**Kick-off: compact 400 W AC servo motor**

Our customer is an online drives brand. It sells to machine builders and retrofitters who have little room behind a small machine tool's feed axis. They need a flat AC servo motor, bought with an amplifier that already exists. Motors travel singly by parcel, so open contacts must arrive clean and straight.

**Output**
- 400 W: 1.27 N m continuous at 3000 rpm, 3.82 N m peak, 6000 rpm at most. The axis needs no holding brake.
- Rotor inertia under 0.5 kg cm².
- Shaft load of 245 N radial, 5 mm from the shaft's end, and 68 N thrust either way.

**Amplifier**
- Three phases at up to 200 V, 2.6 A continuous and 8.4 A peak.
- 5 V for the position feedback, and one RS-485 pair.
- The motor must know its angle within the turn at power-up, without moving. It must resolve 100,000 steps a turn and be true within 2 arcminutes.

**Fit**
- Machine face: 80 mm square flange, pilot 70 h7 and 3 mm high, four M6 screws on a 90 mm circle.
- Shaft 14 h6, 30 mm long, for a 5 x 5 parallel key.
- At most 85 mm behind the mounting face. The body stays within a 90 mm square about the axis; connectors may reach 70 mm from the axis.
- At most 1.6 kg.

**Surroundings**
- IP55 with the cables connected. Oil and coolant reach the shaft.
- Continuous duty in 40 °C air, bolted to the machine's metalwork.

**Service**
- Cables unplug without opening the motor.
- The feedback unit and the connectors can be changed without unsoldering.

We expect 20,000 a year. This is a middle-priced product: buyers compare prices, but a returned motor means a stopped machine. Processes and suppliers are open.

The designer's answer:

### What 85 mm of length asks for

Torque grows with the square of the air gap's radius, so the rotor should be wide and short. I take a mean gap radius of 21.5 mm and a stack of 22 mm. Peak shear in the gap is then 3.82 / (2π × 0.0215² × 0.022) = 60 kPa.

The radial load acts 34.5 mm ahead of the front bearing's middle, and the bearings are 37 mm apart:

- Front bearing: 245 × 71.5 / 37 = 473 N.
- Rear bearing: 245 × 34.5 / 37 = 228 N.

| Choice | Taken | Alternative | Why it loses |
|---|---|---|---|
| Rotor | 21.5 mm gap radius | 15 mm | The same shear needs a 45 mm stack, and the motor grows to 100 mm |
| Winding | one coil a tooth | coils across a pole pitch | Each end turn spans 45°, about 22 mm, over its neighbours, instead of a 6.2 mm tooth |
| Feedback | optical disc | magnet and chip on the shaft end | Errors are commonly tenths of a degree before correction; 2 arcminutes is 0.033° |
| Connector direction | sideways | rearward | The power shell stands 15.6 mm proud: 77 + 15.6 = 92.6 mm |
| Connector count | two | one small shared one | At 2.2 mm pitch only 1.5 mm lies between pins, too little between 200 V and 5 V |
| Bearing seals | non-contact | rubbing | An estimated 13 W of drag, which the torque margin cannot spare |

### Twelve wound teeth, eight poles

The stator is twelve separate segments, so each coil is wound on an open tooth. A segment has 63 sheets of 0.35 mm, 22.05 mm in all. Shallow tongues let the ring close radially. Each coil has 88 turns of 0.55 mm wire; four in series make a phase of about 2 ohms.

The torque constant is calculated at 0.53 N m/A with warm magnets. That gives 1.38 N m at 2.6 A, and an estimated 1.29 N m at the shaft after leakage and drag. At 6000 rpm the back EMF is 0.53 × 628 / √3 = 192 V, just under the supply.

Two rows of magnets are staggered by 7.5°. Cogging repeats every 15° with 12 teeth and 8 poles, so the rows' main ripples oppose each other. A 0.2 mm glass-fibre band holds the magnets. At 6000 rpm each 3.1 g magnet pulls with 24 N, so a row loads the band to 8 × 24 / 2π / (0.2 × 11) = 14 MPa; cured glass tape bears hundreds. The gap over the band is 0.4 mm.

### Holding the stator when the housing is hot

The potted ring is 74.09 ±0.02 mm and the frame's bore 74 M7, so they grip by 0.07 to 0.14 mm. If both warm by 70 K, aluminium outgrows steel by 11e-6 × 74 × 70 = 0.057 mm. At least 0.013 mm remains, and more when the stator is the hotter of the two. Cold, the tightest fit loads the frame to as much as 71,000 × 0.14 / 74 = 134 MPa, near A380's yield of about 160 MPa. Its creep in heat, and the torque the grip then holds, must be worked out before release.

Copper loss is 3 × 2.6² × 2 = 41 W cold and about 55 W hot. It leaves through the teeth, frame and flange.

### Shaft, bearings and thrust

A 6202 in front locates the shaft. Its outer ring sits between a flange shoulder and the seal cover, its inner ring between a collar and a circlip. A 6001 floats at the rear, so heat cannot jam the pair.

Two nested wave washers push forward with 98 N nominal, against 68 N of thrust. Forward thrust adds to this: 166 N on the seal cover, or 55 N for each of its three M2.5 screws.

Bending at the 14.3 mm circlip groove is 245 × 29 / 287 = 25 MPa nominal. The rear bearing's 228 N puts 8.8 N m on the flange joint, at most 8.8 / (2 × 0.0425) = 104 N on one of the four M3 tie screws.

### Finding the angle at power-up

A 36 mm glass disc carries 256, 255 and 240 lines. Their differences of 1 and 16 identify the line without motion. Dividing 256 lines by 400 gives 102,400 steps.

The hub sits on a 1 in 10 taper, without play. The disc is centred on it under a camera to 0.003 mm, then bonded: 0.003 / 14.5 rad = 0.7 arcminute. The LED's lens is 1.5 mm from the disc.

### Pieces and processes at 20,000 a year

| Pieces | Material | Process | What it asks of the shape |
|---|---|---|---|
| Flange, frame, bracket, both covers, encoder base | aluminium A380 | die-cast, then machined | draft, cored screw holes, stock on fits |
| Shaft | steel C45 | turned, milled, ground | undercuts at ground shoulders |
| Rotor cores | sintered steel | pressed, sintered, bore reamed | one constant section |
| Tooth segments | M270-35A | stamped, bonded in the die | flat profile |
| Insulators; light shield | PBT-GF30, V0 grade for the insulators | moulded | cored thick sections, draft |
| Disc hub | aluminium 6061-T6 | turned | fits cut in one chucking |
| Boards | FR4 | printed circuit | flat outline |
| Gasket; labels | NBR; PET | die-cut | flat sheet |
| Encoder connector's cap | TPE | moulded | inside widens towards the mouth |

The flange is painted before turning, so its mounting face is bare. Bare joints carry the earth through the housings. Bearings, magnets, seals, connectors, the power connector's cap, disc and screws are bought.

### Keeping coolant out and leads apart

O-rings seal both frame spigots, the seal cover and the power port. Gaskets seal the encoder cover and encoder receptacle. The shaft seal's greased lip faces the machine.

Power enters through an M12 S-coded receptacle on one side, signals through a six-pin receptacle on top. The phase leads run outside the encoder board, held by a sleeved clip, clear of the turning hub screw. Each lead ends in a plug or a screwed lug.

### Assembly and service

1. Wind the teeth, close the ring, solder the connection board, pot, and shrink the frame on.
2. Build rotor, front bearing and seal into the flange, away from the stator.
3. Fit the bracket, then lower flange and rotor in on a guide bar through the bracket; the magnets would otherwise snap to the teeth.
4. Fit encoder base, shield, hub, disc and board; align the encoder to the magnets.
5. Hold the cover back, connect the leads, bend the clip shut and close. Cap both receptacles.

For service the cover comes back 15 mm, the clip is bent open, and the cover then moves out to 50 mm with its leads connected. They then unplug or unscrew.

### Check against the brief

| Target | Verdict |
|---|---|
| 1.27 and 3.82 N m | To be tested; estimates are 1.29 N m at 2.6 A and 3.94 N m at 8.4 A. The continuous margin is under 2% |
| 6000 rpm on 200 V | Missed with cold magnets unless the amplifier weakens the field: they may give about 207 V, which stops the motor near 6000 × 200 / 207 = 5800 rpm. Warm, to be tested. Fewer turns would cost continuous torque, so I ask the buyer before release: can the existing amplifier weaken the field? |
| Inertia under 0.5 kg cm² | Met: 0.43 (magnets 0.18, cores 0.19, the rest 0.06) |
| Shaft loads | Shaft strength met: 25 MPa nominal × 4 for the groove's notch = 100 MPa, against a fatigue limit of about 250 MPa for C45; peak torque adds only 7 MPa of nominal shear. Bearing life and play under thrust to be tested: tolerances may cut preload to about 61 N, and the rotor then shifts by up to 0.1 mm. Stiffer washers or a fitted shim must keep it above 68 N |
| Angle at power-up, steps, 2 arcminutes, RS-485 | To be tested; centring uses 0.7 arcminute. The buyer must name the amplifier's protocol |
| Machine face and shaft | Met: pilot 69.97 to 70.00, 7 mm holes on 90, shaft 14 h6 ahead of the pilot, its end 30 from the face, keyway 5 N9 and 3 deep |
| 85 mm long, 90 mm square | Met: 77.3 over the encoder connector's cap; 80.8 across, with the power port's boss 44 from the axis against 45 |
| Connectors within 70 mm | Met: 61.6 for the capped power receptacle, 56.3 for the capped encoder receptacle, without the cables' plugs. A mated M12 plug passes 70, so I ask the buyer whether the limit covers plugs |
| 1.6 kg | Met: 1.4 |
| IP55 | To be tested, also with oil and coolant on the shaft seal |
| Continuous duty at 40 °C | To be tested; the winding is estimated at 118 °C on a 250 x 250 x 6 mm plate, against 125 °C for the phase header and 130 °C for the slot film |
| Contacts clean and straight on arrival | Met: all pins are recessed, which keeps them straight but not clean, so both receptacles travel capped. The power one's bought cap screws on to its M12 thread and adds 2 mm, where 70 - 59.6 = 10.4 mm is free |
| Unplugging and service | Met for the feedback unit and both cable connectors, with nothing unsoldered; the phase header inside is potted with the stator and stays. A new code disc must again be centred under a camera and aligned to the magnets |
| Middle price | Not costed; due before release |

Three further weak spots stay open. The winding has no temperature sensor; only the encoder's processor reports heat. Unless the buyer confirms that the amplifier guards the winding by a thermal model, a sensor must be added. The encoder board may run near 95 °C, with sockets rated for 105 °C; this must be measured. The optical chip's pin numbers and track radius, and the phase header's 125 °C rating, must be confirmed with their makers before ordering.

design.py (build123d, millimetres) builds the pieces and their assembly, and ends with product, the parts list, where each made piece names the folder of its shop programs. Its other words: bodies: what moves as one, the first standing still; joins: how the copies of a body hold; joints: a tree, each at 0 in the pose drawn; flexible: thin and springy; cables: drawn only; order: each copy with the way it comes from, and how far; show: about six seconds of the product at work; stands: false if it is held, hung or bolted down; mounted: what a wall, door or bench holds; part_of: the larger machine; yearly: how many are made in a year; spec: the ratings, loads, sizes and flows of such a product; drives: what moves each axis; tolerances: datums, sizes and fits that matter, by piece. Part 1 of 3:

FILE: design.py
"""Flat 400 W AC servo motor: 200 V, 2.6 A, 1.27 N m at 3000 rpm; 12 teeth, 8 poles, optical encoder, no brake.

Round pieces are built about their own Z, which points from the shaft end to the rear; their Y is up.
A name that ends in _AT is a station: millimetres behind the mounting face.
"""

from functools import cache
from math import cos, radians, sin, sqrt, tan

from build123d import *


# Die castings and their machining
STOCK, BORE_STOCK = 0.5, 0.3  # left on faces that are machined, and in bores
WALL_DRAFT, SHORT_DRAFT, CORE_DRAFT = 0.8, 1.5, 3
LEAD_IN, EDGE, ROOT_R = 0.5, 0.3, 0.5  # chamfers that lead a part in or break an edge; cast roots
SEAT_PLAY = 0.01  # H7 bearing bores
SPIGOT_PLAY = 0.04
REGISTER_PLAY = 0.01  # of both spigots in the bare frame; the shrunk-in stator opens its bores by 0.03 in front and 0.07 at the rear
MOULDED_PLAY = 0.1  # where a moulding fits metal

# Screws
M2, M2_5, M3, M12, M16 = 2, 2.5, 3, 12, 16
PITCH = {M2: 0.4, M2_5: 0.45, M3: 0.5, M12: 1, M16: 1.5}
CLEARANCE = {M2: 2.4, M2_5: 2.9, M3: 3.4}
WASHER_BORE = {M2_5: 2.6, M3: 3.2}

# Outline of the body: a square with its corners relieved for the mounting screws
FRAME_HALF, BRACKET_HALF, COVER_HALF = 40.4, 40.1, 40  # half the width, at each casting's parting line
RELIEF_INSET, RELIEF_R, CORNER_R = 14.4, 7, 2
SEAM = 0.3
AXIS_HEIGHT = FRAME_HALF
TIE_R, TIE_ANGLE = 42.5, 31
COVER_SCREW_R, COVER_SCREW_ANGLE = 42, 90 - TIE_ANGLE
DOWEL_D, DOWEL_LENGTH, DOWEL_DEPTH = 2.5, 6, 3.5  # ISO 2338
FRONT_DOWEL_XY = (16.5, -36.8)
REAR_DOWEL_XY = (-FRONT_DOWEL_XY[0], -FRONT_DOWEL_XY[1])
DOWEL_PRESS, DOWEL_PLAY, REAM_STOCK, REAM_RUN_OUT = 0.02, 0.1, 0.2, 0.6  # the frame's dowels only clock; the spigots centre

# Stations
FRAME_AT, BRACKET_AT, BRACKET_END_AT, COVER_PARTING_AT, COVER_STEP_AT, END_AT = 8, 44, 53.5, 59, 68, 77
COVER_AT = BRACKET_END_AT  # bare metal on bare metal, which also earths the cover
FRAME_LENGTH, BRACKET_LENGTH, COVER_LENGTH = BRACKET_AT - FRAME_AT, BRACKET_END_AT - BRACKET_AT, END_AT - COVER_AT

# Front flange: the usual 80 mm servo face, pilot 70 h7, four M6 on a circle of 90
FLANGE_SIZE, FLANGE_R, FLANGE_EDGE = 80, 6, 0.4
MOUNT_CIRCLE_R, MOUNT_D = 45, 7
PILOT_D, PILOT_H = 69.98, 3
RECESS_R, RECESS_FLOOR_R, RECESS_FLOOR = 24.3, 24.05, 2
SPIGOT_LENGTH, SPIGOT_WALL = 3.4, 2.2  # the bracket's spigot ends 1.05 behind the stack
ORING_CORD, GROOVE_W, GROOVE_DEPTH, GROOVE_FROM = 1, 1.3, 0.78, 0.8
FACE_RING_D, FACE_GROOVE_R = 36, 19.1  # O-ring under the seal cover, inside its screws
FRONT_BOSS_R, FRONT_LIP_R, FRONT_LIP_T = 20.2, 14.5, 1.6
ROTOR_STOP_R, ROTOR_STOP_H = 16.8, 0.6  # with the seal cover off, the core meets the lip after 0.9, clear of magnets and optics
FLANGE_FLOOR, FLANGE_WEB, FLANGE_WEB_R = 0.5, 5, 27.5
RIB_COUNT, RIB_W = 6, 2
SEAL_SCREW_R, SEAL_SCREW_ANGLE, SEAL_SCREW_THREAD = 21.4, 90, 4.5
SCREW_BOSS_R, SEAL_BOSS_TOP = 3.2, 10.2

# Frame
SOCKET_HOLE_D, SOCKET_HOLE_DEPTH, SOCKET_HOLE_SPAN, SOCKET_HOLE_AT = 1.6, 1.5, 17, 42.5
FRONT_BORE_D, REAR_BORE_D, FRAME_CORES_MEET = 73, 74, 14
SHOULDER_RELIEF_W, SHOULDER_RELIEF_DEPTH, SHOULDER_RELIEF_RAMP = 0.6, 0.3, 1.2  # undercut, so that the stack seats
TIE_CORE_D, LOBE_HOLE_D, PIN_DRAFT = 4.6, 5, 1.5  # cored holes along the lobes

# Bearings and shaft seal
FRONT_BEARING, REAR_BEARING = (15, 21.4, 35, 11), (12, 17.1, 28, 8)  # 6202, 6001: bore, inner ring, outside, width
FRONT_BEARING_AT, REAR_BEARING_AT = 4, 42.5
BEARING_PRESS, BEARING_SEAL_T, BEARING_SEAL_GAP = 0.01, 0.7, 0.1  # seats 0.002 to 0.01 over, about k5; the seals don't rub
CIRCLIP_GROOVE_D, CIRCLIP_GROOVE_W, CIRCLIP_T, CIRCLIP_D = 14.3, 1.1, 1, 18.4  # DIN 471 15 x 1
WAVE_OD, WAVE_ID, WAVE_T, WAVE_FITTED, WAVE_FREE, WAVES = 27.4, 22, 0.3, 1.8, 3, 3
WAVE_WASHERS = 2  # nested: 98 N keep the front bearing on its seat against the rated thrust of 68 N
SEAL_OD, SEAL_W, SEAL_AT, SEAL_PRESS, SEAL_LIP_GRIP = 25, 4, -1.8, 0.2, 0.4  # its greased lip faces the machine's oil and coolant

# Seal cover
SEAL_COVER_D, SEAL_COVER_T = 47.8, 1.6
DOME_R, DOME_AT, DOME_EDGE_R = 18.3, -2.4, 1.5
DISC_R, SHAFT_HOLE_D = 15.5, 16.2
NOSE_R, NOSE_RELIEF = 15.2, 0.6
SPRING_WASHER_D, SPRING_WASHER_T = 5.1, 0.6
SEAL_COVER_NOSE = FRONT_BEARING_AT - RECESS_FLOOR  # the cover's z = 0 is its seat in the flange

# Shaft: end 14 h6 with a keyway 5 N9 for a 5 x 5 parallel key (DIN 6885), centre hole DIN 332-A
SHAFT_D, SHAFT_OUT = 14, 30
KEYWAY_W, KEYWAY_DEPTH, KEYWAY_LENGTH, KEYWAY_ANGLE = 5, 3, 19, 156
KEYWAY_BAND = [-0.03, 0]  # N9
CENTRE_D, CENTRE_PILOT_D, CENTRE_DEPTH = 3.2, 1.6, 3
SEAL_LEAD_AT, SEAL_LEAD = -3, 1.2
COLLAR_D, CORE_SEAT_D, REAR_SHOULDER_D, TAIL_D = 19, 16, 14.5, 10
CORE_PRESS = 0.03
UNDERCUT_W, UNDERCUT_DEPTH = 1.1, 0.25
TAPER_AT, SHAFT_END_AT, HUB_THREAD = 57, 63.7, 6
HUB_AT, HUB_SEAT_D, TAPER = 58.3, 6.6, 1 / 10  # the taper centres the encoder's hub without play
COLLAR_AT = FRONT_BEARING_AT + FRONT_BEARING[3]

# Stator
TEETH, LAMINATION_T, LAMINATIONS, STACK_AT = 12, 0.35, 63, 17.5
STACK = LAMINATIONS * LAMINATION_T  # each pack is gauged to this height +-0.2, varnish included, by a sheet more or less
STACK_END_AT = STACK_AT + STACK
TOOTH_PITCH = 360 / TEETH
STATOR_SHRINK = 0.09  # the potted ring is gauged to +-0.02, and the frame's bore is M7, so that it grips when hot
STATOR_R, BORE_R = (REAR_BORE_D + STATOR_SHRINK) / 2, 21.7
TOOTH_W, TIP_X, TIP_HALF, YOKE_X = 6.2, 22.9, 4.4, 32.3
TONGUE_R, TONGUE_W, TONGUE_H = 35.2, 2.5, 0.3  # so shallow a vee that the segments close radially, without force
STACK_HOLE_X, STACK_HOLE_D = 33.25, 1.4  # for the stacking pin, and then for the insulators' pegs

# Insulation and winding
LINER_T, LINER_OUT = 0.25, 2  # one film lines each half of a slot, and laps each insulator by 2
SADDLE_H, SADDLE_R, SADDLE_WALL, MOULD_DRAFT = 2.4, 0.5, 1.1, 0.5
INNER_CHEEK_R, INNER_CHEEK_H, OUTER_CHEEK_R, OUTER_CHEEK_H, CHEEK_ANGLE, PEG_DEPTH = 21.8, 5.2, 34.2, 7.5, 28.8, 1.5
TERMINAL_XY, TERMINAL_D, TERMINAL_LENGTH, TERMINAL_PROUD = (21.6, 2.9), 1, 6.5, 0.4
TERMINAL_POST_W, TERMINAL_POST_FROM, WIRE_SLOT_W, WRAP_TURNS = 2.6, 1.5, 1.2, 3
BOARD_PEG_X, BOARD_PEG_D, BOARD_PEG_H = 33.15, 1.4, 2.1  # taller than the terminals, so that they lead the board on
TURNS, WIRE_D = 88, 0.55  # four coils in series, 2 ohms; at 100 C 0.53 N m/A, and at the shaft 1.29 N m at 2.6 A and 3.94 N m at 8.4 A
COIL_GAP, COIL_PLAY = 0.7, 0.1  # the gap between two coils holds both liners' flaps
COIL_FROM, COIL_TO, BOBBIN_HALF = TIP_X + LINER_T + COIL_PLAY, YOKE_X - LINER_T - COIL_PLAY, TOOTH_W / 2 + LINER_T
RESIN_BORE_R, RESIN_REAR_BORE_R, RESIN_STEP, RESIN_R, RESIN_SKIN, RESIN_COVER = 21.9, 19, 1.2, 34.1, 0.4, 1.1
RESIN_FOOT_R, RESIN_FOOT_H = 36.2, 4  # bonds the yokes of the twelve segments into a ring
SLOT_MOUTH = (1.4, 2.4)  # depth and width of the resin between two tooth tips
RING_BOARD_AT, RING_BOARD_T, RING_BOARD_R, RING_BOARD_HOLE_R = STACK_END_AT + OUTER_CHEEK_H, 1.2, 33.7, 19.8
TERMINAL_HOLE_D, PEG_NOTCH_W = 1.3, 1.6

# Phase plug, Molex Micro-Fit 3.0 with three ways; sizes along the radius, across it and along the axis
HEADER_R, HEADER_ANGLE, HEADER_PITCH = 28.6, 195, 3
HEADER_SIZE, HEADER_PLUG_SIZE, SILO_SIZE = (4.4, 12.65, 9.9), (4, 9.85, 7.7), (2.4, 2.4, 6.3)
CATCH_SIZE, CATCH_FROM, LATCH_T, LATCH_GAP = (0.8, 2.8, 2), 7.4, 0.9, 0.2
HEADER_PIN_W, HEADER_PIN_H, HEADER_TAIL, CRIMP_D, CRIMP_FROM, CRIMP_TO = 0.64, 8, 4, 1.6, 4.2, 15.6
HEADER_WINDOW = (6.4, 14.2, 1)  # in the bracket: 0.6 of room round header and catch
HEADER_FLAT = 25.7  # on the encoder's base and board

# Rotor, 0.43 kg cm2
POLES, ROWS, STAGGER = 8, 2, 7.5
CORE_R, CORE_LENGTH = 17.5, 11
ROTOR_LENGTH = ROWS * CORE_LENGTH
CORE_RIB_W, CORE_RIB_H, CORE_HOLE_D, CORE_HOLE_R = 1.4, 0.6, 3.5, 12.8
BOND, MAGNET_R, MAGNET_EDGE, MAGNET_ANGLE = 0.05, 21.1, 1.35, 40
BAND_T = 0.2

# Rear bracket, inside
BRACKET_WALL, BRACKET_PAD = 2.8, 3.8
LOBE_CORE_D, LOBE_CORE_DEPTH = 4.2, 3.5
REAR_BOSS_R, ENCODER_PILOT_D, ENCODER_PILOT_H, TAIL_PASSAGE_D = 16.8, 34, 2, 11
EARTH_R, EARTH_ANGLE = 31.8, 150
TOOTHED_D, TOOTHED_T, TOOTHED_TEETH = 6, 0.4, 6  # DIN 6797 A 3.2
LUG_D, LUG_T, LUG_LENGTH, LUG_BARREL_D, LUG_BARREL, LUG_ANGLE = 5.8, 0.8, 8.5, 2.8, 4.5, EARTH_ANGLE - 100
WAVE_AT = REAR_BEARING_AT + REAR_BEARING[3]
BRACKET_FLOOR = BRACKET_LENGTH - BRACKET_WALL
BRACKET_BOSS_END, BRACKET_BORE_END = REAR_BEARING_AT - BRACKET_AT, WAVE_AT + WAVE_FITTED + (WAVE_WASHERS - 1) * WAVE_T - BRACKET_AT

# Encoder
HUB_D, HUB_T, HUB_SPIGOT_D, HUB_LENGTH, HUB_SHOULDER = 20, 2, 11.7, 6, 4.7
CODE_DISC_D, CODE_DISC_BORE, CODE_DISC_T = 36, 12, 1  # the bore leaves 0.15 a side in which to centre the tracks
TRACK_R, OPTICS_ANGLE = 14.5, 90
HUB_WASHER_D, HUB_WASHER_T = 9, 0.8  # under a button head, tightened to 0.6 N m, that turns below the board's face, away from the leads
BASE_R, BASE_T, BASE_SCREW_ANGLE = 26.8, 4.2, 0
POST_R, POST_D, POST_ANGLE, POST_H, POST_THREAD = 23.2, 5, 60, 12, 4.5
BOARD_DOWEL_PLAY, POST_SPAN = 0.05, 12  # a dowel beside the screw in two of the three posts: the board fits one way only
BASE_WALL_R, BASE_WALL_T, BASE_WALL_H, BASE_WALL_ANGLE = 21.7, 3, 8, 36
FLEX_NOTCH_W, FLEX_NOTCH_FLOOR, SHIELD_KEY_W = 7.6, 2.2, 0.8
SHIELD_R, SHIELD_T, SHIELD_H, SHIELD_SKIRT, SHIELD_HOLE_D = 19.8, 1.2, 7, 1.4, 14
LED_D, LED_H, LED_RIM_D, LED_RIM_T, LED_BOSS_H = 4.2, 3.8, 5, 1, 3.2  # its rim bears under the shield; its lens is 1.5 from the disc
FLEX_W, FLEX_T, FLEX_LOOP_R, FLEX_END_R, FLEX_BEND_R = 5, 0.3, 29.5, 21.6, 2.5
FLEX_SOCKET_R, FLEX_SOCKET_SIZE, FLEX_SLOT_H, FLEX_GRIP = 22, (5.25, 9.2, 1.9), 0.7, 0.15  # Molex 200528, 4 ways; its lever deflects the contacts by the grip
BOARD_AT, BOARD_T, BOARD_R, BOARD_HOLE_D, BOARD_SCREW_HOLE_D = BRACKET_END_AT + POST_H, 1.6, 26.5, 11, 2.2
SOCKET_XY, SOCKET_SIZE, SOCKET_PITCH = (-11.5, 17), (8, 5.35, 4.2), 1  # Molex Pico-Clasp, 6 ways
PLUG_SIZE, PLUG_OUT, PLUG_GRIP = (6.6, 5, 3), 1.5, 0.04
SIGNALS, SIGNAL_D = 6, 0.7
SIGNAL_WIRES = {0: "red", 1: "black", 2: "grey", 4: "blue", 5: "white"}  # 5 V, 0 V, screen, data pair

# Encoder cover
COVER_EDGE_R, COVER_WALL, COVER_ROOM_R, COVER_ROOM_DRAFT = 0.8, 2.5, 36.1, 2
SCREW_RECESS_FROM, SCREW_RECESS_R, COVER_NOTCH_EDGE_R = (18.3, 32.7), 2.8, 1.6
COVER_PARTING, COVER_PARTING_STEP = COVER_PARTING_AT - COVER_AT, 0.15
HEAD_RELIEF_FROM, HEAD_RELIEF_R = (33.1, 18.6), 2.8
GASKET_HOLE_R, GASKET_R, GASKET_T, GASKET_RECESS_R, GASKET_RECESS = 35.2, 38.2, 1, 38.4, 0.8
BLIND_BOSS_W, BLIND_BOSS_FROM, BLIND_BOSS_H = 5, 33.4, 3.7

# Power connector on the far side: M12, S-coded, 3 + PE (IEC 61076-2-111), in an M16 x 1.5 port
PORT_AT, PORT_HEIGHT, PORT_BOSS_D, PORT_BOSS_FROM, PORT_CORE_D, PORT_THREAD = 65.4, 44, 20, 38.5, 13.6, 9
PORT = Plane((PORT_HEIGHT, 0, PORT_AT - COVER_AT), x_dir=(0, 1, 0), z_dir=(1, 0, 0))
SHELL_FLANGE_T, SHELL_HEX_AF, SHELL_HEX_T, SHELL_H, SHELL_BORE_D = 1.6, 17, 4, 15.6, 10.2
INSERT_FACE, INSERT_WALL, INSERT_RIB_H = 6.5, 0.7, 3
POWER_PIN_D, POWER_PITCH, POWER_TAIL, PHASE_PIN_H, EARTH_PIN_H = 1.5, 4, 4, 12.5, 14  # earth makes first and breaks last
POWER_CAP_D, POWER_CAP_DEPTH, POWER_CAP_CROWN = 15, 9, 2  # keeps the contacts clean in the parcel; its mouth stays 1 off the hexagon

# Encoder connector and its cap; the receptacle's Z is up and its Y points to the shaft end
SEAT_X, SEAT_AT, SEAT_W, SEAT_HEIGHT = -13, 67.6, 21, 40
SEAT = Plane((SEAT_X, SEAT_HEIGHT, SEAT_AT - COVER_AT), x_dir=(1, 0, 0), z_dir=(0, 1, 0))
WINDOW_D, WINDOW_PILOT_D, WINDOW_PILOT_H = 12.8, 12.4, 3
SEAT_GASKET_T, SEAT_GASKET_SQUEEZED = 0.5, 0.4  # set by the two screws
RECEPTACLE, RECEPTACLE_R, RECEPTACLE_T = (18.8, 16), 2, 2.6
SHROUD, SHROUD_R, SHROUD_H, SHROUD_WALL = (11.4, 7), 2.4, 10.5, 0.9
RECEPTACLE_SCREW_XY, RECEPTACLE_THREAD = (-7, 5.6), 4.2
JACK_BOSS_D, JACK_BOSS_H, JACK_NUT_D, JACK_NUT_H = 4.4, 5, 3, 4  # two M2 screws of the cable's plug draw it on to its seal
PLUG_SEAL_W, PLUG_SEAL_H = 1, 1.6
SIGNAL_PITCH, SIGNAL_PIN_D, SIGNAL_TAIL, SIGNAL_PIN_H = 2.2, 0.7, 1, 8.5
CAP_GRIP, CAP_BULGE = 0.25, 4
CAP_ROWS = [(0, 21.2, 18.4, 3.2), (2, 22, 19.1, 3.5), (CAP_BULGE, 22.2, 19.3, 3.6), (6.2, 21.4, 18.6, 3.6), (8.4, 20, 17.4, 3.5),
            (10.4, 19.3, 16.8, 3.4), (12, 18.4, 15.9, 3.4), (13, 16.2, 13.8, 3.4), (13.5, 12, 10.4, 3.3), (13.9, 7.4, 7, 3.2),
            (14.6, 4.9, 4.8, 2.3), (15.4, 3.2, 3.1, 1.5), (15.9, 1.2, 1.2, 0.5)]  # height, width, length, corner; the last rows are the nub
CAP_ROOM = [(0, -0.7), (0.7, 0), (5, 0.15), (SHROUD_H - 1, 1.5), (SHROUD_H + 0.6, 2.2), (12.1, 4.7)]  # height, less than the grip

# Leads: they come crimped and potted in their receptacles, and reach their plugs with the cover 50 mm off and the clip open
LEAD_D, LEAD_BEND_ANGLE = 1.4, 18
CLIP_R, CLIP_ANGLE, LEAD_PITCH = 29.4, BASE_SCREW_ANGLE + 240, 1.5  # a clip under one base screw keeps the phases outside the encoder's board
CLIP_EYE_D, CLIP_W, CLIP_T, CLIP_SLEEVE = 5.6, 2.5, 0.4, 0.3
PHASE_RUNS = [(CLIP_R, 73.3), (CLIP_R + LEAD_PITCH, 71.7), (CLIP_R - LEAD_PITCH, 70.1)]  # U, V, W, under the encoder: radius, station behind the plug
EARTH_RUN = (31.8, 57, 13)  # over the encoder: radius, first station, bow of slack
SIGNAL_LOOP_X, SIGNAL_LOOP_LEAD = -3, 3.6  # one turn of slack behind the board

# Labels: length along the axis, width, corner
PLATE, PLATE_FILM, PLATE_AT = (35.5, 21, 1), (38, 23.6, 1), 27.6
TOP_LABEL, TOP_LABEL_X = (8.6, 43.5, 0.3), 1.8
LABEL_T = 0.1

LOW = (Align.CENTER, Align.CENTER, Align.MIN)
HIGH = (Align.CENTER, Align.CENTER, Align.MAX)


def polar(r, angle):
    return r * cos(radians(angle)), r * sin(radians(angle))


def slope(angle, length):
    return length * tan(radians(angle))


def spun(xy, angle):
    return tuple(Vector(xy).rotate(Axis.Z, angle))[:2]


def bolt_circle(r, count, first):
    return [polar(r, first + 360 * k / count) for k in range(count)]


TIE_HOLES = bolt_circle(TIE_R, 4, TIE_ANGLE)
COVER_HOLES = bolt_circle(COVER_SCREW_R, 4, COVER_SCREW_ANGLE)
MOUNT_HOLES = bolt_circle(MOUNT_CIRCLE_R, 4, 45)
SEAL_HOLES = bolt_circle(SEAL_SCREW_R, 3, SEAL_SCREW_ANGLE)
BASE_HOLES = bolt_circle(POST_R, 3, BASE_SCREW_ANGLE)
POSTS = bolt_circle(POST_R, 3, POST_ANGLE)
BOARD_DOWELS = bolt_circle(POST_R, 3, POST_ANGLE - POST_SPAN)[:2]
EARTH_XY = polar(EARTH_R, EARTH_ANGLE)
TERMINALS = [(TERMINAL_XY[0], side * TERMINAL_XY[1]) for side in (-1, 1)]  # start and finish, on one tooth
HEADER_WAYS = [(0, way * HEADER_PITCH) for way in (-1, 0, 1)]  # U, V, W
TERMINAL_FOOT = OUTER_CHEEK_H + RING_BOARD_T + TERMINAL_PROUD - TERMINAL_LENGTH
RECEPTACLE_HOLES = [(side * RECEPTACLE_SCREW_XY[0], side * RECEPTACLE_SCREW_XY[1]) for side in (1, -1)]
JACK_NUTS = [(-x, y) for x, y in RECEPTACLE_HOLES]
*PHASE_PINS, EARTH_PIN = [(u * POWER_PITCH / 2, v * POWER_PITCH / 2) for u, v in ((1, 1), (-1, 1), (-1, -1), (1, -1))]
SIGNAL_PINS = [((1 - k // 2) * SIGNAL_PITCH, (k % 2 - 0.5) * SIGNAL_PITCH) for k in range(SIGNALS)]


def turned(points, rounds=()):
    """A section of (radius, z) corners, revolved about Z; rounds: (radius, corner, corner, ...)."""
    with BuildPart(mode=Mode.PRIVATE) as body:
        with BuildSketch(Plane.XZ) as section:
            with BuildLine():
                Polyline(*points, close=True)
            make_face()
            for radius, *corners in rounds:
                fillet([section.vertices().sort_by_distance((*points[k], 0))[0] for k in corners], radius)
        revolve(section.sketch, Axis.Z)
    return body.part


def ring(inner_r, outer_r, z0, z1):
    return turned([(inner_r, z0), (outer_r, z0), (outer_r, z1), (inner_r, z1)])


def blind_hole(d, depth, drill_d, drill_depth):
    """A hole down from z = 0: its thread or reamed part, and the drill's run-out and point under it."""
    steps = [(d / 2, -depth), (drill_d / 2, -depth)] if drill_d != d else []
    return turned([(0, 0), (d / 2, 0), *steps, (drill_d / 2, -drill_depth), (0, -drill_depth - slope(20, drill_d / 2))])


def tapped_hole(d, depth):
    return blind_hole(d, depth, d - PITCH[d], depth + 2 * PITCH[d])


def dowel_hole(fit):
    return blind_hole(DOWEL_D + fit, DOWEL_DEPTH, DOWEL_D - REAM_STOCK, DOWEL_DEPTH + REAM_RUN_OUT)


def clocking_hole():
    return blind_hole(DOWEL_D + DOWEL_PLAY, DOWEL_DEPTH, DOWEL_D + DOWEL_PLAY, DOWEL_DEPTH)


def body_outline(half, corner_r=CORNER_R):
    """The housings' outline; a smaller one lies evenly inside the frame's."""
    less = FRAME_HALF - half
    with BuildSketch(mode=Mode.PRIVATE) as outline:
        Rectangle(2 * half, 2 * half)
        with GridLocations(2 * FRAME_HALF, 2 * FRAME_HALF, 2, 2):
            RectangleRounded(2 * (RELIEF_INSET + less), 2 * (RELIEF_INSET + less), RELIEF_R + less, mode=Mode.SUBTRACT)
        fillet([v for v in outline.vertices() if max(abs(v.X), abs(v.Y)) > half - 0.01], corner_r)
    return outline.sketch


def pinwheel(corner, radius):
    """Four notches in the outline, one at each screw; corner: the first notch's inner corner."""
    reach = 20
    with BuildSketch(mode=Mode.PRIVATE) as notches:
        with PolarLocations(0, 4), Locations(corner):
            RectangleRounded(reach, reach, radius, align=Align.MIN)
    return notches.sketch


def spigot_profile(bore_d):
    """(radius, distance from the mating face) along a spigot with its O-ring groove, from the root to the end."""
    r, groove_r = (bore_d - REGISTER_PLAY) / 2, bore_d / 2 - GROOVE_DEPTH
    return [(r, 0), (r, GROOVE_FROM), (groove_r, GROOVE_FROM), (groove_r, GROOVE_FROM + GROOVE_W), (r, GROOVE_FROM + GROOVE_W),
            (r, SPIGOT_LENGTH - EDGE), (r - EDGE, SPIGOT_LENGTH)]


@cache
def front_flange_casting():
    spigot_r, spigot_end = FRONT_BORE_D / 2, FRAME_AT + SPIGOT_LENGTH + STOCK
    room_r, bore_r, boss_end = spigot_r - SPIGOT_WALL, FRONT_BEARING[2] / 2 - BORE_STOCK, COLLAR_AT + FRONT_LIP_T
    floor, back = RECESS_FLOOR - STOCK, FRAME_AT + STOCK
    pilot_root, spigot_root = PILOT_D / 2 + STOCK + 0.2, spigot_r + STOCK + 0.2
    with BuildPart() as casting:
        with BuildSketch(Plane.XY.offset(back)):
            RectangleRounded(FLANGE_SIZE, FLANGE_SIZE, FLANGE_R)
        extrude(amount=-FRAME_AT - 2 * STOCK, taper=SHORT_DRAFT)
        chamfer(casting.edges().group_by(Axis.Z)[0], FLANGE_EDGE + STOCK)
        add(ring(0, PILOT_D / 2, -PILOT_H, spigot_end), mode=Mode.SUBTRACT)
        # pilot, recess, bearing housing and spigot
        add(turned([(RECESS_R, -PILOT_H), (PILOT_D / 2 + STOCK, -PILOT_H), (pilot_root, -STOCK), (pilot_root + 1, -STOCK),
                    (spigot_root + 1, back), (spigot_root, back), (spigot_r + STOCK, spigot_end), (room_r + 0.2, spigot_end),
                    (room_r - 0.4, FLANGE_FLOOR), (FLANGE_WEB_R + 0.3, FLANGE_FLOOR), (FLANGE_WEB_R, FLANGE_WEB),
                    (FRONT_BOSS_R + 0.5, FLANGE_WEB), (FRONT_BOSS_R, boss_end - ROTOR_STOP_H), (ROTOR_STOP_R, boss_end), (FRONT_LIP_R + 0.2, boss_end),
                    (FRONT_LIP_R, COLLAR_AT - STOCK), (bore_r - 0.5, COLLAR_AT - STOCK), (bore_r, floor), (RECESS_FLOOR_R, floor)],
                   [(1.2, 8, 9, 10, 11), (ROOT_R, 2, 5, 16, 18)]))
        with BuildSketch():
            with PolarLocations((FRONT_BOSS_R + room_r) / 2, RIB_COUNT, SEAL_SCREW_ANGLE):
                Rectangle(room_r - FRONT_BOSS_R + 1.5, RIB_W + 0.4)
        ribs = extrude(amount=FRAME_AT, taper=SHORT_DRAFT, mode=Mode.PRIVATE)
        add(ribs - ring(0, RECESS_R + 1, -1, RECESS_FLOOR + 1))
        fillet(casting.edges(Select.NEW), ROOT_R)
        with BuildSketch(Plane.XY.offset(FLANGE_WEB - 1)):
            with Locations(*SEAL_HOLES):
                Circle(SCREW_BOSS_R)
        extrude(amount=SEAL_BOSS_TOP - FLANGE_WEB + 1, taper=CORE_DRAFT)
        fillet(casting.edges(Select.NEW), ROOT_R)
        with BuildSketch(Plane.XY.offset(-STOCK)):
            with Locations(*MOUNT_HOLES):
                Circle(MOUNT_D / 2 - BORE_STOCK)
        extrude(amount=FRAME_AT + 2 * STOCK, taper=CORE_DRAFT, mode=Mode.SUBTRACT)
    return casting.part


def bearing_mouth():
    """(radius, z) from the seal cover's seat, through the O-ring's counterbore, into the front bearing's bore."""
    bore_r, floor = (FRONT_BEARING[2] + SEAT_PLAY) / 2, RECESS_FLOOR + GROOVE_DEPTH
    return [(FACE_GROOVE_R, RECESS_FLOOR), (FACE_GROOVE_R, floor), (bore_r + EDGE, floor), (bore_r, floor + EDGE)]


def make_front_flange():
    far, pilot_r, bore_r = FLANGE_SIZE, PILOT_D / 2, (FRONT_BEARING[2] + SEAT_PLAY) / 2
    spigot = [(r, FRAME_AT + z) for r, z in spigot_profile(FRONT_BORE_D)]
    spigot_end, inside_r = FRAME_AT + SPIGOT_LENGTH, FRONT_BORE_D / 2 - SPIGOT_WALL - 1
    with BuildPart() as flange:
        add(front_flange_casting())
        # mounting face and pilot
        add(turned([(far, 0), (pilot_r, 0), (pilot_r, LEAD_IN - PILOT_H), (pilot_r - 2 * LEAD_IN, -PILOT_H - LEAD_IN), (far, -PILOT_H - LEAD_IN)]), mode=Mode.SUBTRACT)
        # seat of the seal cover, and bearing bore
        add(turned([(0, 0), (RECESS_FLOOR_R, 0), (RECESS_FLOOR_R, RECESS_FLOOR), *bearing_mouth(), (bore_r, COLLAR_AT), (0, COLLAR_AT)]), mode=Mode.SUBTRACT)
        # back face and spigot
        add(turned([(far, FRAME_AT), *spigot, (inside_r, spigot_end), (inside_r, spigot_end + 1), (far, spigot_end + 1)]), mode=Mode.SUBTRACT)
        with Locations(*MOUNT_HOLES):
            Hole(MOUNT_D / 2)
        with Locations(*TIE_HOLES):
            Hole(M3 / 2)
        with Locations(*[Location((x, y, RECESS_FLOOR), (180, 0, 0)) for x, y in SEAL_HOLES]):
            add(tapped_hole(M2_5, SEAL_SCREW_THREAD), mode=Mode.SUBTRACT)
        with Locations((*FRONT_DOWEL_XY, FRAME_AT)):
            add(clocking_hole(), mode=Mode.SUBTRACT)
    return flange.part


@cache
def frame_casting():
    front_r, rear_r, end = FRONT_BORE_D / 2 - 0.25, REAR_BORE_D / 2 - 0.25, FRAME_LENGTH + STOCK
    with BuildPart() as casting:
        extrude(Pos(Z=-STOCK) * body_outline(FRAME_HALF), amount=end + STOCK, taper=WALL_DRAFT)
        chamfer(casting.edges().group_by(Axis.Z)[-1], SEAM + STOCK)
        add(turned([(0, -STOCK), (front_r, -STOCK), (front_r - 0.4, FRAME_CORES_MEET), (rear_r - 0.6, FRAME_CORES_MEET), (rear_r, end), (0, end)]), mode=Mode.SUBTRACT)
        for holes, d in ((TIE_HOLES, TIE_CORE_D), (COVER_HOLES, LOBE_HOLE_D)):
            waist = (d / 2 - slope(PIN_DRAFT, FRAME_LENGTH / 2), FRAME_LENGTH / 2)
            with Locations(*holes):
                add(turned([(0, -STOCK), (d / 2, -STOCK), waist, (d / 2, end), (0, end)]), mode=Mode.SUBTRACT)
    return casting.part


def frame_height(station):
    """From the axis to the frame's drafted flats."""
    return FRAME_HALF - slope(WALL_DRAFT, station - FRAME_AT + STOCK)


def stator_shoulder():
    """(radius, z) from the frame's front bore, through the undercut, to the stator's seat."""
    z, relief_r = STACK_AT - FRAME_AT, REAR_BORE_D / 2 + SHOULDER_RELIEF_DEPTH
    return [(FRONT_BORE_D / 2, z), (relief_r, z), (relief_r, z + SHOULDER_RELIEF_W), (REAR_BORE_D / 2, z + SHOULDER_RELIEF_W + SHOULDER_RELIEF_RAMP)]


def make_frame():
    front_r, rear_r = FRONT_BORE_D / 2, REAR_BORE_D / 2
    with BuildPart() as frame:
        add(frame_casting())
        split(bisect_by=Plane.XY, keep=Keep.TOP)
        split(bisect_by=Plane.XY.offset(FRAME_LENGTH), keep=Keep.BOTTOM)
        # stator seat with its shoulder, and a lead-in for the O-ring at each end
        add(turned([(0, 0), (front_r + EDGE, 0), (front_r, LEAD_IN), *stator_shoulder(),
                    (rear_r, FRAME_LENGTH - LEAD_IN), (rear_r + EDGE, FRAME_LENGTH), (0, FRAME_LENGTH)]), mode=Mode.SUBTRACT)
        with Locations(Location((*FRONT_DOWEL_XY, 0), (180, 0, 0)), Location((*REAR_DOWEL_XY, FRAME_LENGTH))):
            add(dowel_hole(-DOWEL_PRESS), mode=Mode.SUBTRACT)
        with Locations(Location((0, FRAME_HALF, SOCKET_HOLE_AT - FRAME_AT), (-90, 0, 0))), GridLocations(SOCKET_HOLE_SPAN, 0, 2, 1):
            add(blind_hole(SOCKET_HOLE_D, SOCKET_HOLE_DEPTH, SOCKET_HOLE_D, SOCKET_HOLE_DEPTH), mode=Mode.SUBTRACT)
    return frame.part


@cache
def rear_bracket_casting():
    spigot_r, spigot_end, back = REAR_BORE_D / 2, -SPIGOT_LENGTH - STOCK, BRACKET_LENGTH + STOCK
    room_r, bore_r, pilot_r = spigot_r - SPIGOT_WALL, REAR_BEARING[2] / 2 - BORE_STOCK, ENCODER_PILOT_D / 2 + STOCK
    pilot_end, passage_r = BRACKET_LENGTH + ENCODER_PILOT_H, TAIL_PASSAGE_D / 2
    with BuildPart() as casting:
        extrude(Pos(Z=back) * body_outline(BRACKET_HALF), amount=-back - STOCK, taper=SHORT_DRAFT)
        chamfer(casting.edges().group_by(Axis.Z)[0], SEAM + STOCK)
        add(ring(0, room_r + 1, -1, back), mode=Mode.SUBTRACT)
        # spigot, end wall, bearing housing and the encoder's pilot
        add(turned([(spigot_r + STOCK, spigot_end), (spigot_r + STOCK + 0.2, -STOCK), (spigot_r, back), (pilot_r + 0.1, back),
                    (pilot_r, pilot_end), (passage_r + 0.2, pilot_end), (passage_r, BRACKET_BORE_END - STOCK),
                    (bore_r - 0.45, BRACKET_BORE_END - STOCK), (bore_r, BRACKET_BOSS_END), (REAR_BOSS_R, BRACKET_BOSS_END),
                    (REAR_BOSS_R + 0.4, BRACKET_FLOOR), (room_r - 0.3, BRACKET_FLOOR), (room_r + 0.25, spigot_end)], [(0.8, 10, 11), (ROOT_R, 7)]))
        with BuildSketch(Plane.XY.offset(BRACKET_FLOOR + 0.5)):
            with PolarLocations((REAR_BOSS_R + room_r) / 2, RIB_COUNT, HEADER_ANGLE + 180 / RIB_COUNT):
                Rectangle(room_r - REAR_BOSS_R + 1, RIB_W)
            with Locations(*BASE_HOLES, EARTH_XY):
                Circle(SCREW_BOSS_R)
        extrude(amount=BRACKET_WALL - BRACKET_PAD - 0.5, taper=CORE_DRAFT)
        with BuildSketch(Plane.XY.offset(-STOCK)):
            with Locations(*TIE_HOLES, *COVER_HOLES):
                Circle(LOBE_CORE_D / 2)  # cores out the thick lobes
        extrude(amount=LOBE_CORE_DEPTH + STOCK, taper=CORE_DRAFT, mode=Mode.SUBTRACT)
        with BuildSketch(Plane.XY.offset(back)):
            with PolarLocations(HEADER_R + CATCH_SIZE[0] / 2, 1, HEADER_ANGLE):
                RectangleRounded(*HEADER_WINDOW)  # for the phase header
        extrude(amount=-BRACKET_PAD - STOCK, taper=-CORE_DRAFT, mode=Mode.SUBTRACT)
    return casting.part


def make_rear_bracket():
    far, bore_r, pilot_r = FLANGE_SIZE, (REAR_BEARING[2] + SEAT_PLAY) / 2, (ENCODER_PILOT_D - SPIGOT_PLAY) / 2
    spigot = [(r, -z) for r, z in spigot_profile(REAR_BORE_D)]
    inside_r, pilot_end = REAR_BORE_D / 2 - SPIGOT_WALL - 1, BRACKET_LENGTH + ENCODER_PILOT_H
    with BuildPart() as bracket:
        add(rear_bracket_casting())
        # front face and spigot, bearing bore, rear face and pilot
        add(turned([(far, 0), *spigot, (inside_r, -SPIGOT_LENGTH), (inside_r, -SPIGOT_LENGTH - 1), (far, -SPIGOT_LENGTH - 1)]), mode=Mode.SUBTRACT)
        add(turned([(0, BRACKET_BOSS_END), (bore_r + LEAD_IN, BRACKET_BOSS_END), (bore_r, BRACKET_BOSS_END + LEAD_IN),
                    (bore_r, BRACKET_BORE_END), (0, BRACKET_BORE_END)]), mode=Mode.SUBTRACT)
        add(turned([(far, BRACKET_LENGTH), (pilot_r, BRACKET_LENGTH), (pilot_r, pilot_end - EDGE),
                    (pilot_r - 2 * EDGE, pilot_end + EDGE), (far, pilot_end + EDGE)]), mode=Mode.SUBTRACT)
        for holes, d in ((TIE_HOLES, CLEARANCE[M3]), (COVER_HOLES, M3), ([EARTH_XY], M3), (BASE_HOLES, M2_5)):
            with Locations(*holes):
                Hole(d / 2)
        with Locations(Location((*REAR_DOWEL_XY, 0), (180, 0, 0))):
            add(clocking_hole(), mode=Mode.SUBTRACT)
    return bracket.part


def cover_room():
    top = COVER_LENGTH - COVER_WALL
    with BuildPart(mode=Mode.PRIVATE) as room:
        add(turned([(0, -STOCK), (COVER_ROOM_R, -STOCK), (COVER_ROOM_R - slope(COVER_ROOM_DRAFT, top), top), (0, top)], [(1.5, 2)]))
        # a boss keeps the receptacle's rear screw hole blind
        with BuildSketch(Plane.XY.offset(top)):
            with Locations((SEAT_X + RECEPTACLE_HOLES[1][0], BLIND_BOSS_FROM)):
                RectangleRounded(BLIND_BOSS_W, BLIND_BOSS_W, 1, align=(Align.CENTER, Align.MIN))
        extrude(amount=-BLIND_BOSS_H, taper=CORE_DRAFT, mode=Mode.SUBTRACT)
    return room.part


def cover_window():
    """The wires' way from the room up to the connector seat."""
    deep, out = 14, 12
    return SEAT.location * turned([(0, -deep), (WINDOW_D / 2 - slope(2, deep) / 2, -deep), (WINDOW_D / 2 + slope(2, deep + 2 * out) / 2, out), (0, out)])


def port_core():
    """The cored hole of the power connector's port."""
    deep, out = 14, 22
    return PORT.location * turned([(0, -deep), (PORT_CORE_D / 2 - slope(CORE_DRAFT, deep), -deep), (PORT_CORE_D / 2 + slope(CORE_DRAFT, out), out), (0, out)])


def notched_outline(half, corner, radius, edge_r):
    """The outline less four notches, with the edges that these leave rounded."""
    whole = body_outline(half)
    with BuildSketch(mode=Mode.PRIVATE) as outline:
        add(whole)
        add(pinwheel(corner, radius), mode=Mode.SUBTRACT)
        cut = [v for v in outline.vertices() if whole.wire().distance_to(v) < 0.001 and all(v.distance_to(w) > 0.001 for w in whole.vertices())]
        fillet(cut, edge_r)
    return outline.sketch


@cache
def encoder_cover_casting():
    parting, crown = Plane.XY.offset(COVER_PARTING), COVER_LENGTH - COVER_PARTING
    with BuildPart() as casting:
        extrude(parting * notched_outline(COVER_HALF, SCREW_RECESS_FROM, SCREW_RECESS_R, COVER_NOTCH_EDGE_R), amount=crown, taper=SHORT_DRAFT)
        fillet(casting.edges().group_by(Axis.Z)[-1], COVER_EDGE_R)
        extrude(parting * body_outline(COVER_HALF), amount=COVER_STEP_AT - COVER_PARTING_AT, taper=SHORT_DRAFT)
        # pad of the connector seat
        with BuildSketch(parting):
            with Locations((SEAT_X, SEAT_HEIGHT + STOCK + slope(SHORT_DRAFT, crown))):
                Rectangle(SEAT_W, 3, align=(Align.CENTER, Align.MAX))
        extrude(amount=crown, taper=SHORT_DRAFT)
        # the lip, with a relief for the head of each tie screw
        lip = body_outline(COVER_HALF - COVER_PARTING_STEP) - pinwheel(HEAD_RELIEF_FROM, HEAD_RELIEF_R)
        extrude(parting * lip, amount=-COVER_PARTING - STOCK, taper=SHORT_DRAFT)
        # boss of the power connector
        with BuildSketch(PORT.offset(STOCK)):
            Circle(PORT_BOSS_D / 2)
        extrude(amount=PORT_BOSS_FROM - PORT_HEIGHT - STOCK, taper=-CORE_DRAFT)
        add(cover_room(), mode=Mode.SUBTRACT)
        add(cover_window(), mode=Mode.SUBTRACT)
        add(port_core(), mode=Mode.SUBTRACT)
    return casting.part


def make_encoder_cover():
    with BuildPart() as cover:
        add(encoder_cover_casting())
        split(bisect_by=Plane.XY, keep=Keep.TOP)
        split(bisect_by=SEAT, keep=Keep.BOTTOM)
        split(bisect_by=PORT, keep=Keep.BOTTOM)
        with Locations(PORT):
            Hole(M16 / 2, PORT_THREAD + 2 * PITCH[M16])
        Cylinder(GASKET_RECESS_R, GASKET_RECESS, align=LOW, mode=Mode.SUBTRACT)
        with Locations(*COVER_HOLES):
            Hole(CLEARANCE[M3] / 2)
        with Locations(SEAT), Locations(*RECEPTACLE_HOLES):
            add(tapped_hole(M2, RECEPTACLE_THREAD), mode=Mode.SUBTRACT)
    return cover.part


@cache
def seal_cover_casting():
    face, dome, floor = -PILOT_H - RECESS_FLOOR, DOME_AT - RECESS_FLOOR, SEAL_AT - RECESS_FLOOR + BORE_STOCK
    rim_r, spigot_r, pocket_r, hole_r = SEAL_COVER_D / 2, FRONT_BEARING[2] / 2 + BORE_STOCK, SEAL_OD / 2 - BORE_STOCK, SHAFT_HOLE_D / 2 - BORE_STOCK
    back, nose = BORE_STOCK, SEAL_COVER_NOSE + BORE_STOCK
    with BuildPart() as casting:
        add(turned([(hole_r, face), (DISC_R - 0.3, face), (DISC_R + 0.3, dome), (DOME_R - 0.1, dome), (DOME_R, -SEAL_COVER_T),
                    (rim_r - 0.1, -SEAL_COVER_T), (rim_r, back), (spigot_r + 0.1, back), (spigot_r, nose), (pocket_r, nose),
                    (pocket_r - 0.3, floor), (hole_r + 0.1, floor)], [(DOME_EDGE_R, 3), (ROOT_R, 4, 7, 10), (0.6, 1, 2)]))
    return casting.part


def make_seal_cover():
    spigot_r, pocket_r, floor = (FRONT_BEARING[2] - 2 * SPIGOT_PLAY) / 2, SEAL_OD / 2, SEAL_AT - RECESS_FLOOR
    nose, relief, hole_r, far = SEAL_COVER_NOSE, SEAL_COVER_NOSE - NOSE_RELIEF, SHAFT_HOLE_D / 2, SEAL_COVER_D
    with BuildPart() as cover:
        add(seal_cover_casting())
        # seat, spigot, the nose on which the preload seats the bearing's outer ring, and the seal's pocket
        add(turned([(far, 0), (spigot_r, 0), (spigot_r, nose - EDGE), (spigot_r - EDGE, nose), (NOSE_R, nose),
                    (NOSE_R - NOSE_RELIEF, relief), (pocket_r + EDGE, relief), (pocket_r, relief - LEAD_IN), (pocket_r, floor),
                    (hole_r, floor), (hole_r, -far), (0, -far), (0, far), (far, far)]), mode=Mode.SUBTRACT)
        with Locations(*SEAL_HOLES):
            Hole(CLEARANCE[M2_5] / 2)
    return cover.part


def taper_r(station):
    """Of the shaft's end and the bore of the encoder's hub."""
    return (HUB_SEAT_D - TAPER * (station - HUB_AT)) / 2


def shaft_steps():
    """The shaft's diameters from the front: (diameter, from, to)."""
    return {"end": (SHAFT_D, -SHAFT_OUT, SEAL_LEAD_AT),
            "front seat": (FRONT_BEARING[0] + BEARING_PRESS, SEAL_LEAD_AT, COLLAR_AT),
            "collar": (COLLAR_D, COLLAR_AT, STACK_AT),
            "core seat": (CORE_SEAT_D + CORE_PRESS, STACK_AT, STACK_AT + ROTOR_LENGTH),
            "shoulder": (REAR_SHOULDER_D, STACK_AT + ROTOR_LENGTH, REAR_BEARING_AT),
            "rear seat": (REAR_BEARING[0] + BEARING_PRESS, REAR_BEARING_AT, WAVE_AT + LEAD_IN),
            "tail": (TAIL_D, WAVE_AT + LEAD_IN, TAPER_AT)}


def shaft_grooves():
    """The circlip's groove, and an undercut at each ground shoulder: (diameter, from, to)."""
    steps = shaft_steps()
    return [(CIRCLIP_GROOVE_D, FRONT_BEARING_AT - CIRCLIP_GROOVE_W, FRONT_BEARING_AT),
            (steps["front seat"][0] - 2 * UNDERCUT_DEPTH, COLLAR_AT - UNDERCUT_W, COLLAR_AT),
            *[(d - 2 * UNDERCUT_DEPTH, z, z + UNDERCUT_W) for d, z, _ in (steps[k] for k in ("core seat", "rear seat"))],
            (2 * (taper_r(TAPER_AT) - UNDERCUT_DEPTH), TAPER_AT, TAPER_AT + UNDERCUT_W)]


def make_shaft():
    (end_d, tip, _), (seat_d, *_), *rear = shaft_steps().values()
    outline = [(0, tip), (end_d / 2 - LEAD_IN, tip), (end_d / 2, tip + LEAD_IN), (end_d / 2, SEAL_LEAD_AT),
               (seat_d / 2, SEAL_LEAD_AT + SEAL_LEAD), (seat_d / 2, COLLAR_AT)]
    for d, z0, z1 in rear:
        outline += [(d / 2, z0), (d / 2, z1 - EDGE), (d / 2 - EDGE, z1)]
    outline += [(taper_r(TAPER_AT), TAPER_AT), (taper_r(SHAFT_END_AT - EDGE), SHAFT_END_AT - EDGE), (taper_r(SHAFT_END_AT) - EDGE, SHAFT_END_AT)]
    with BuildPart() as shaft:
        add(turned([*outline, (0, SHAFT_END_AT)]))
        for d, z0, z1 in shaft_grooves():
            add(ring(d / 2, COLLAR_D, z0, z1), mode=Mode.SUBTRACT)
        with BuildSketch(Plane.YZ.offset(SHAFT_D / 2 - KEYWAY_DEPTH)):
            with Locations((0, tip)):
                SlotOverall(2 * KEYWAY_LENGTH, KEYWAY_W, rotation=90)
        extrude(amount=KEYWAY_DEPTH, mode=Mode.SUBTRACT)
        with Locations(Location((0, 0, tip), (180, 0, 0))):
            add(blind_hole(CENTRE_PILOT_D, CENTRE_DEPTH, CENTRE_PILOT_D, CENTRE_DEPTH), mode=Mode.SUBTRACT)
            Cone(0, CENTRE_D / 2, CENTRE_D / 2 / tan(radians(30)), align=HIGH, mode=Mode.SUBTRACT)
        with Locations((0, 0, SHAFT_END_AT)):
            add(tapped_hole(M3, HUB_THREAD), mode=Mode.SUBTRACT)  # holds the encoder's hub
    return shaft.part


def rotor_core_outline():
    with BuildSketch(mode=Mode.PRIVATE) as outline:
        Circle(CORE_R)
        with PolarLocations(CORE_R, POLES, 180 / POLES):
            Rectangle(2 * CORE_RIB_H, CORE_RIB_W)  # ribs between the magnets
    return outline.sketch


def make_rotor_core():
    with BuildPart() as core:
        extrude(rotor_core_outline(), amount=CORE_LENGTH)
        Hole(CORE_SEAT_D / 2)
        chamfer([e for e in core.edges().filter_by(GeomType.CIRCLE) if e.radius < CORE_HOLE_R], EDGE)
        with PolarLocations(CORE_HOLE_R, POLES):
            Hole(CORE_HOLE_D / 2)  # for the stagger jig's pins and for balancing putty
    return core.part


def make_magnet():
    root_r, half = CORE_R + BOND, MAGNET_ANGLE / 2
    with BuildPart() as magnet:
        with BuildSketch(Plane.XY.offset(BOND)):
            with BuildLine():
                root = ThreePointArc(polar(root_r, -half), (root_r, 0), polar(root_r, half))
                crown = ThreePointArc(polar(root_r + MAGNET_EDGE, -half), (MAGNET_R, 0), polar(root_r + MAGNET_EDGE, half))
                Line(root @ 0, crown @ 0)
                Line(root @ 1, crown @ 1)
            make_face()
        extrude(amount=CORE_LENGTH - 2 * BOND, dir=(0, 0, 1))
    return magnet.part

def make_magnet_band():
    return ring(MAGNET_R, MAGNET_R + BAND_T, 0, ROTOR_LENGTH)


def lamination_side(side):
    """Corners of one half of a tooth segment, from the bore to the back; the tongue stands out on +Y and lets in on -Y."""
    edge = side * TOOTH_PITCH / 2
    joint = [(TONGUE_R - TONGUE_W / 2, 0), (TONGUE_R, TONGUE_H), (TONGUE_R + TONGUE_W / 2, 0)]
    return [(sqrt(BORE_R**2 - TIP_HALF**2), side * TIP_HALF), (TIP_X, side * TIP_HALF), (TIP_X, side * TOOTH_W / 2), (YOKE_X, side * TOOTH_W / 2),
            (YOKE_X, slope(edge, YOKE_X)), *[spun(p, edge) for p in joint], polar(STATOR_R, edge)]


def make_lamination():
    with BuildPart() as lamination:
        with BuildSketch():
            with BuildLine():
                left, right = Polyline(*lamination_side(1)), Polyline(*lamination_side(-1))
                ThreePointArc(left @ 0, (BORE_R, 0), right @ 0)
                ThreePointArc(left @ 1, (STATOR_R, 0), right @ 1)
            make_face()
            with Locations((STACK_HOLE_X, 0)):
                Circle(STACK_HOLE_D / 2, mode=Mode.SUBTRACT)
        extrude(amount=LAMINATION_T, dir=(0, 0, 1))
    return lamination.part


def slot_edge(x, off):
    """The point at x that lies so far from the slot's middle line."""
    return x, slope(TOOTH_PITCH / 2, x) - off / cos(radians(TOOTH_PITCH / 2))


def liner_corners():
    """The film's middle line: behind the tooth tip, along tooth and yoke, and back over the coil."""
    inner, outer, side, flap = TIP_X + LINER_T / 2, YOKE_X - LINER_T / 2, (TOOTH_W + LINER_T) / 2, (COIL_GAP - LINER_T) / 2
    return [slot_edge(inner, flap - LINER_T / 2), (inner, side), (outer, side), slot_edge(outer, flap), slot_edge(COIL_FROM, flap)]


def make_slot_liner():
    """About the middle of the stack; the flap is folded down after winding, and parts the phases."""
    with BuildPart() as liner:
        with BuildSketch() as section:
            with BuildLine():
                FilletPolyline(*liner_corners(), radius=1.5 * LINER_T)
            trace(line_width=LINER_T)
        extrude(section.sketch, amount=STACK / 2 + LINER_OUT, both=True)
    return liner.part


def cheek(near_r, far_r, x, keep):
    """Part of a tooth's sector: what lies to one side of x."""
    with BuildSketch(mode=Mode.PRIVATE) as outline:
        Polygon((0, 0), polar(2 * far_r, -CHEEK_ANGLE / 2), polar(2 * far_r, CHEEK_ANGLE / 2), align=None)
        Circle(far_r, mode=Mode.INTERSECT)
        Circle(near_r, mode=Mode.SUBTRACT)
        split(bisect_by=Plane.YZ.offset(x), keep=keep)
    return outline.sketch


def cheeks():
    """The coil's two walls: (outline, height)."""
    return [(cheek(INNER_CHEEK_R, OUTER_CHEEK_R, x, keep), h) for x, keep, h in ((TIP_X, Keep.BOTTOM, INNER_CHEEK_H), (YOKE_X, Keep.TOP, OUTER_CHEEK_H))]


def saddle_pocket():
    with BuildPart(mode=Mode.PRIVATE) as pocket:
        with BuildSketch(), Locations(((TIP_X + YOKE_X) / 2, 0)):
            RectangleRounded(YOKE_X - TIP_X - SADDLE_WALL, TOOTH_W - 2 * SADDLE_WALL, SADDLE_R)
        extrude(amount=SADDLE_H - SADDLE_WALL, taper=CORE_DRAFT)
    return pocket.part


def make_insulator():
    """The end of a bobbin: z = 0 lies on the stack; a peg in the stacking hole and two lugs beside the tooth tip locate it."""
    with BuildPart() as insulator:
        for outline, height in cheeks():
            extrude(outline, amount=height, dir=(0, 0, 1), taper=MOULD_DRAFT)
        with BuildSketch(Plane.YZ.offset((TIP_X + YOKE_X) / 2)) as saddle:
            Rectangle(TOOTH_W, SADDLE_H, align=(Align.CENTER, Align.MIN))
            fillet(saddle.vertices().group_by(Axis.Y)[-1], SADDLE_R)
        extrude(amount=(YOKE_X - TIP_X + SADDLE_WALL) / 2, both=True)
        add(saddle_pocket(), mode=Mode.SUBTRACT)
        with BuildSketch():
            add(cheeks()[0][0])
            Rectangle(2 * YOKE_X, 2 * TIP_HALF + MOULDED_PLAY, mode=Mode.SUBTRACT)
            with Locations((STACK_HOLE_X, 0)):
                Circle((STACK_HOLE_D - MOULDED_PLAY) / 2)
        extrude(amount=PEG_DEPTH, dir=(0, 0, -1), taper=CORE_DRAFT)
    return insulator.part


def terminal_posts():
    with BuildSketch(mode=Mode.PRIVATE) as posts:
        with Locations(*TERMINALS):
            RectangleRounded(TERMINAL_POST_W, TERMINAL_POST_W, SADDLE_R)
        split(bisect_by=Plane.YZ.offset(TIP_X - SADDLE_R), keep=Keep.BOTTOM)
    return posts.sketch


def make_terminal_insulator():
    """The rear end of a bobbin, with a post moulded round each terminal, a slot that leads the start under the winding, and a peg for the board."""
    with BuildPart() as insulator:
        add(make_insulator())
        extrude(Pos(Z=TERMINAL_POST_FROM) * terminal_posts(), amount=INNER_CHEEK_H - TERMINAL_POST_FROM, dir=(0, 0, 1), taper=MOULD_DRAFT)
        with Locations(*[(x, y, TERMINAL_FOOT) for x, y in TERMINALS]):
            add(make_terminal(), mode=Mode.SUBTRACT)
        with Locations((TIP_X, 0, SADDLE_H)):
            Box(TERMINAL_POST_W, WIRE_SLOT_W, INNER_CHEEK_H, align=LOW, mode=Mode.SUBTRACT)
        with Locations((BOARD_PEG_X, 0, OUTER_CHEEK_H)):
            Cylinder(BOARD_PEG_D / 2, BOARD_PEG_H, align=LOW)
        chamfer(insulator.edges().group_by(Axis.Z)[-1], EDGE)
    return insulator.part


def make_terminal():
    with BuildPart() as pin:
        Cylinder(TERMINAL_D / 2, TERMINAL_LENGTH, align=LOW)
        chamfer(pin.edges().filter_by(GeomType.CIRCLE), EDGE)
    return pin.part


def coil_body(x0, x1):
    """The wound pack, solid, about the middle of its tooth; it thickens outward to fill the slot."""
    build = slot_edge(x0, COIL_GAP / 2)[1] - BOBBIN_HALF
    with BuildPart(mode=Mode.PRIVATE) as pack:
        with BuildSketch(Plane.YZ.offset(x0)):
            RectangleRounded(2 * (BOBBIN_HALF + build), STACK + 2 * (SADDLE_H + build), SADDLE_R + build)
        extrude(amount=x1 - x0, taper=-TOOTH_PITCH / 2)
    return pack.part


def coil_ends():
    """From the rear end of the stack: the start comes up through the slot, the finish off the top layer; each is wrapped on its terminal."""
    (x, y), slot_x = TERMINAL_XY, TIP_X - WIRE_D - MOULDED_PLAY
    low, high = SADDLE_H + WIRE_D / 2 + MOULDED_PLAY, INNER_CHEEK_H + WIRE_D
    with BuildPart(mode=Mode.PRIVATE) as ends:
        with Locations(*TERMINALS):
            add(ring(TERMINAL_D / 2, TERMINAL_D / 2 + WIRE_D, INNER_CHEEK_H, INNER_CHEEK_H + WRAP_TURNS * WIRE_D))
        with BuildLine(mode=Mode.PRIVATE) as start:
            FilletPolyline((COIL_FROM + 1, 0, low), (slot_x, 0, low), (slot_x, 0, high), (slot_x, TERMINAL_D / 2 - y, high), radius=WIRE_D)
        with BuildSketch(Plane.YZ.offset(COIL_FROM + 1)) as wire, Locations((0, low)):
            Circle(WIRE_D / 2)
        sweep(wire.sketch, start.wire())
        with BuildSketch(Plane.YZ.offset(x + (TERMINAL_D + WIRE_D) / 2)), Locations((y, high)):
            Circle(WIRE_D / 2)
        extrude(amount=COIL_TO - COIL_FROM - 1)
    return ends.part


def make_coil():
    with BuildPart() as coil:
        add(coil_body(COIL_FROM, COIL_TO))
        with BuildSketch(Plane.YZ):
            RectangleRounded(2 * BOBBIN_HALF, STACK + 2 * SADDLE_H, SADDLE_R)
        extrude(amount=YOKE_X, mode=Mode.SUBTRACT)
        with Locations((0, 0, STACK / 2)):
            add(coil_ends())
    return coil.part


def wound_tooth():
    """The room that one tooth's coil, liners, insulators and terminals take in the resin."""
    end, flap = STACK / 2, COIL_GAP / 2 - LINER_T
    with BuildPart(mode=Mode.PRIVATE) as tooth:
        add(coil_body(TIP_X, YOKE_X))
        with BuildSketch() as slot:
            Polygon(*[(x, side * slot_edge(x, flap)[1]) for x, side in ((TIP_X, -1), (YOKE_X, -1), (YOKE_X, 1), (TIP_X, 1))], align=None)
        for outline, height in ((slot.sketch, LINER_OUT), *cheeks()):
            extrude(outline, amount=end + height, both=True)
        extrude(Pos(Z=end + TERMINAL_POST_FROM) * terminal_posts(), amount=INNER_CHEEK_H - TERMINAL_POST_FROM, dir=(0, 0, 1))
        with Locations((0, 0, end)):
            add(coil_ends())
            with Locations(*[(x, y, TERMINAL_FOOT) for x, y in TERMINALS]):
                Cylinder(TERMINAL_D / 2, TERMINAL_LENGTH, align=LOW)
            with Locations((BOARD_PEG_X, 0, OUTER_CHEEK_H)):
                Cylinder(BOARD_PEG_D / 2, BOARD_PEG_H, align=LOW)
    return tooth.part
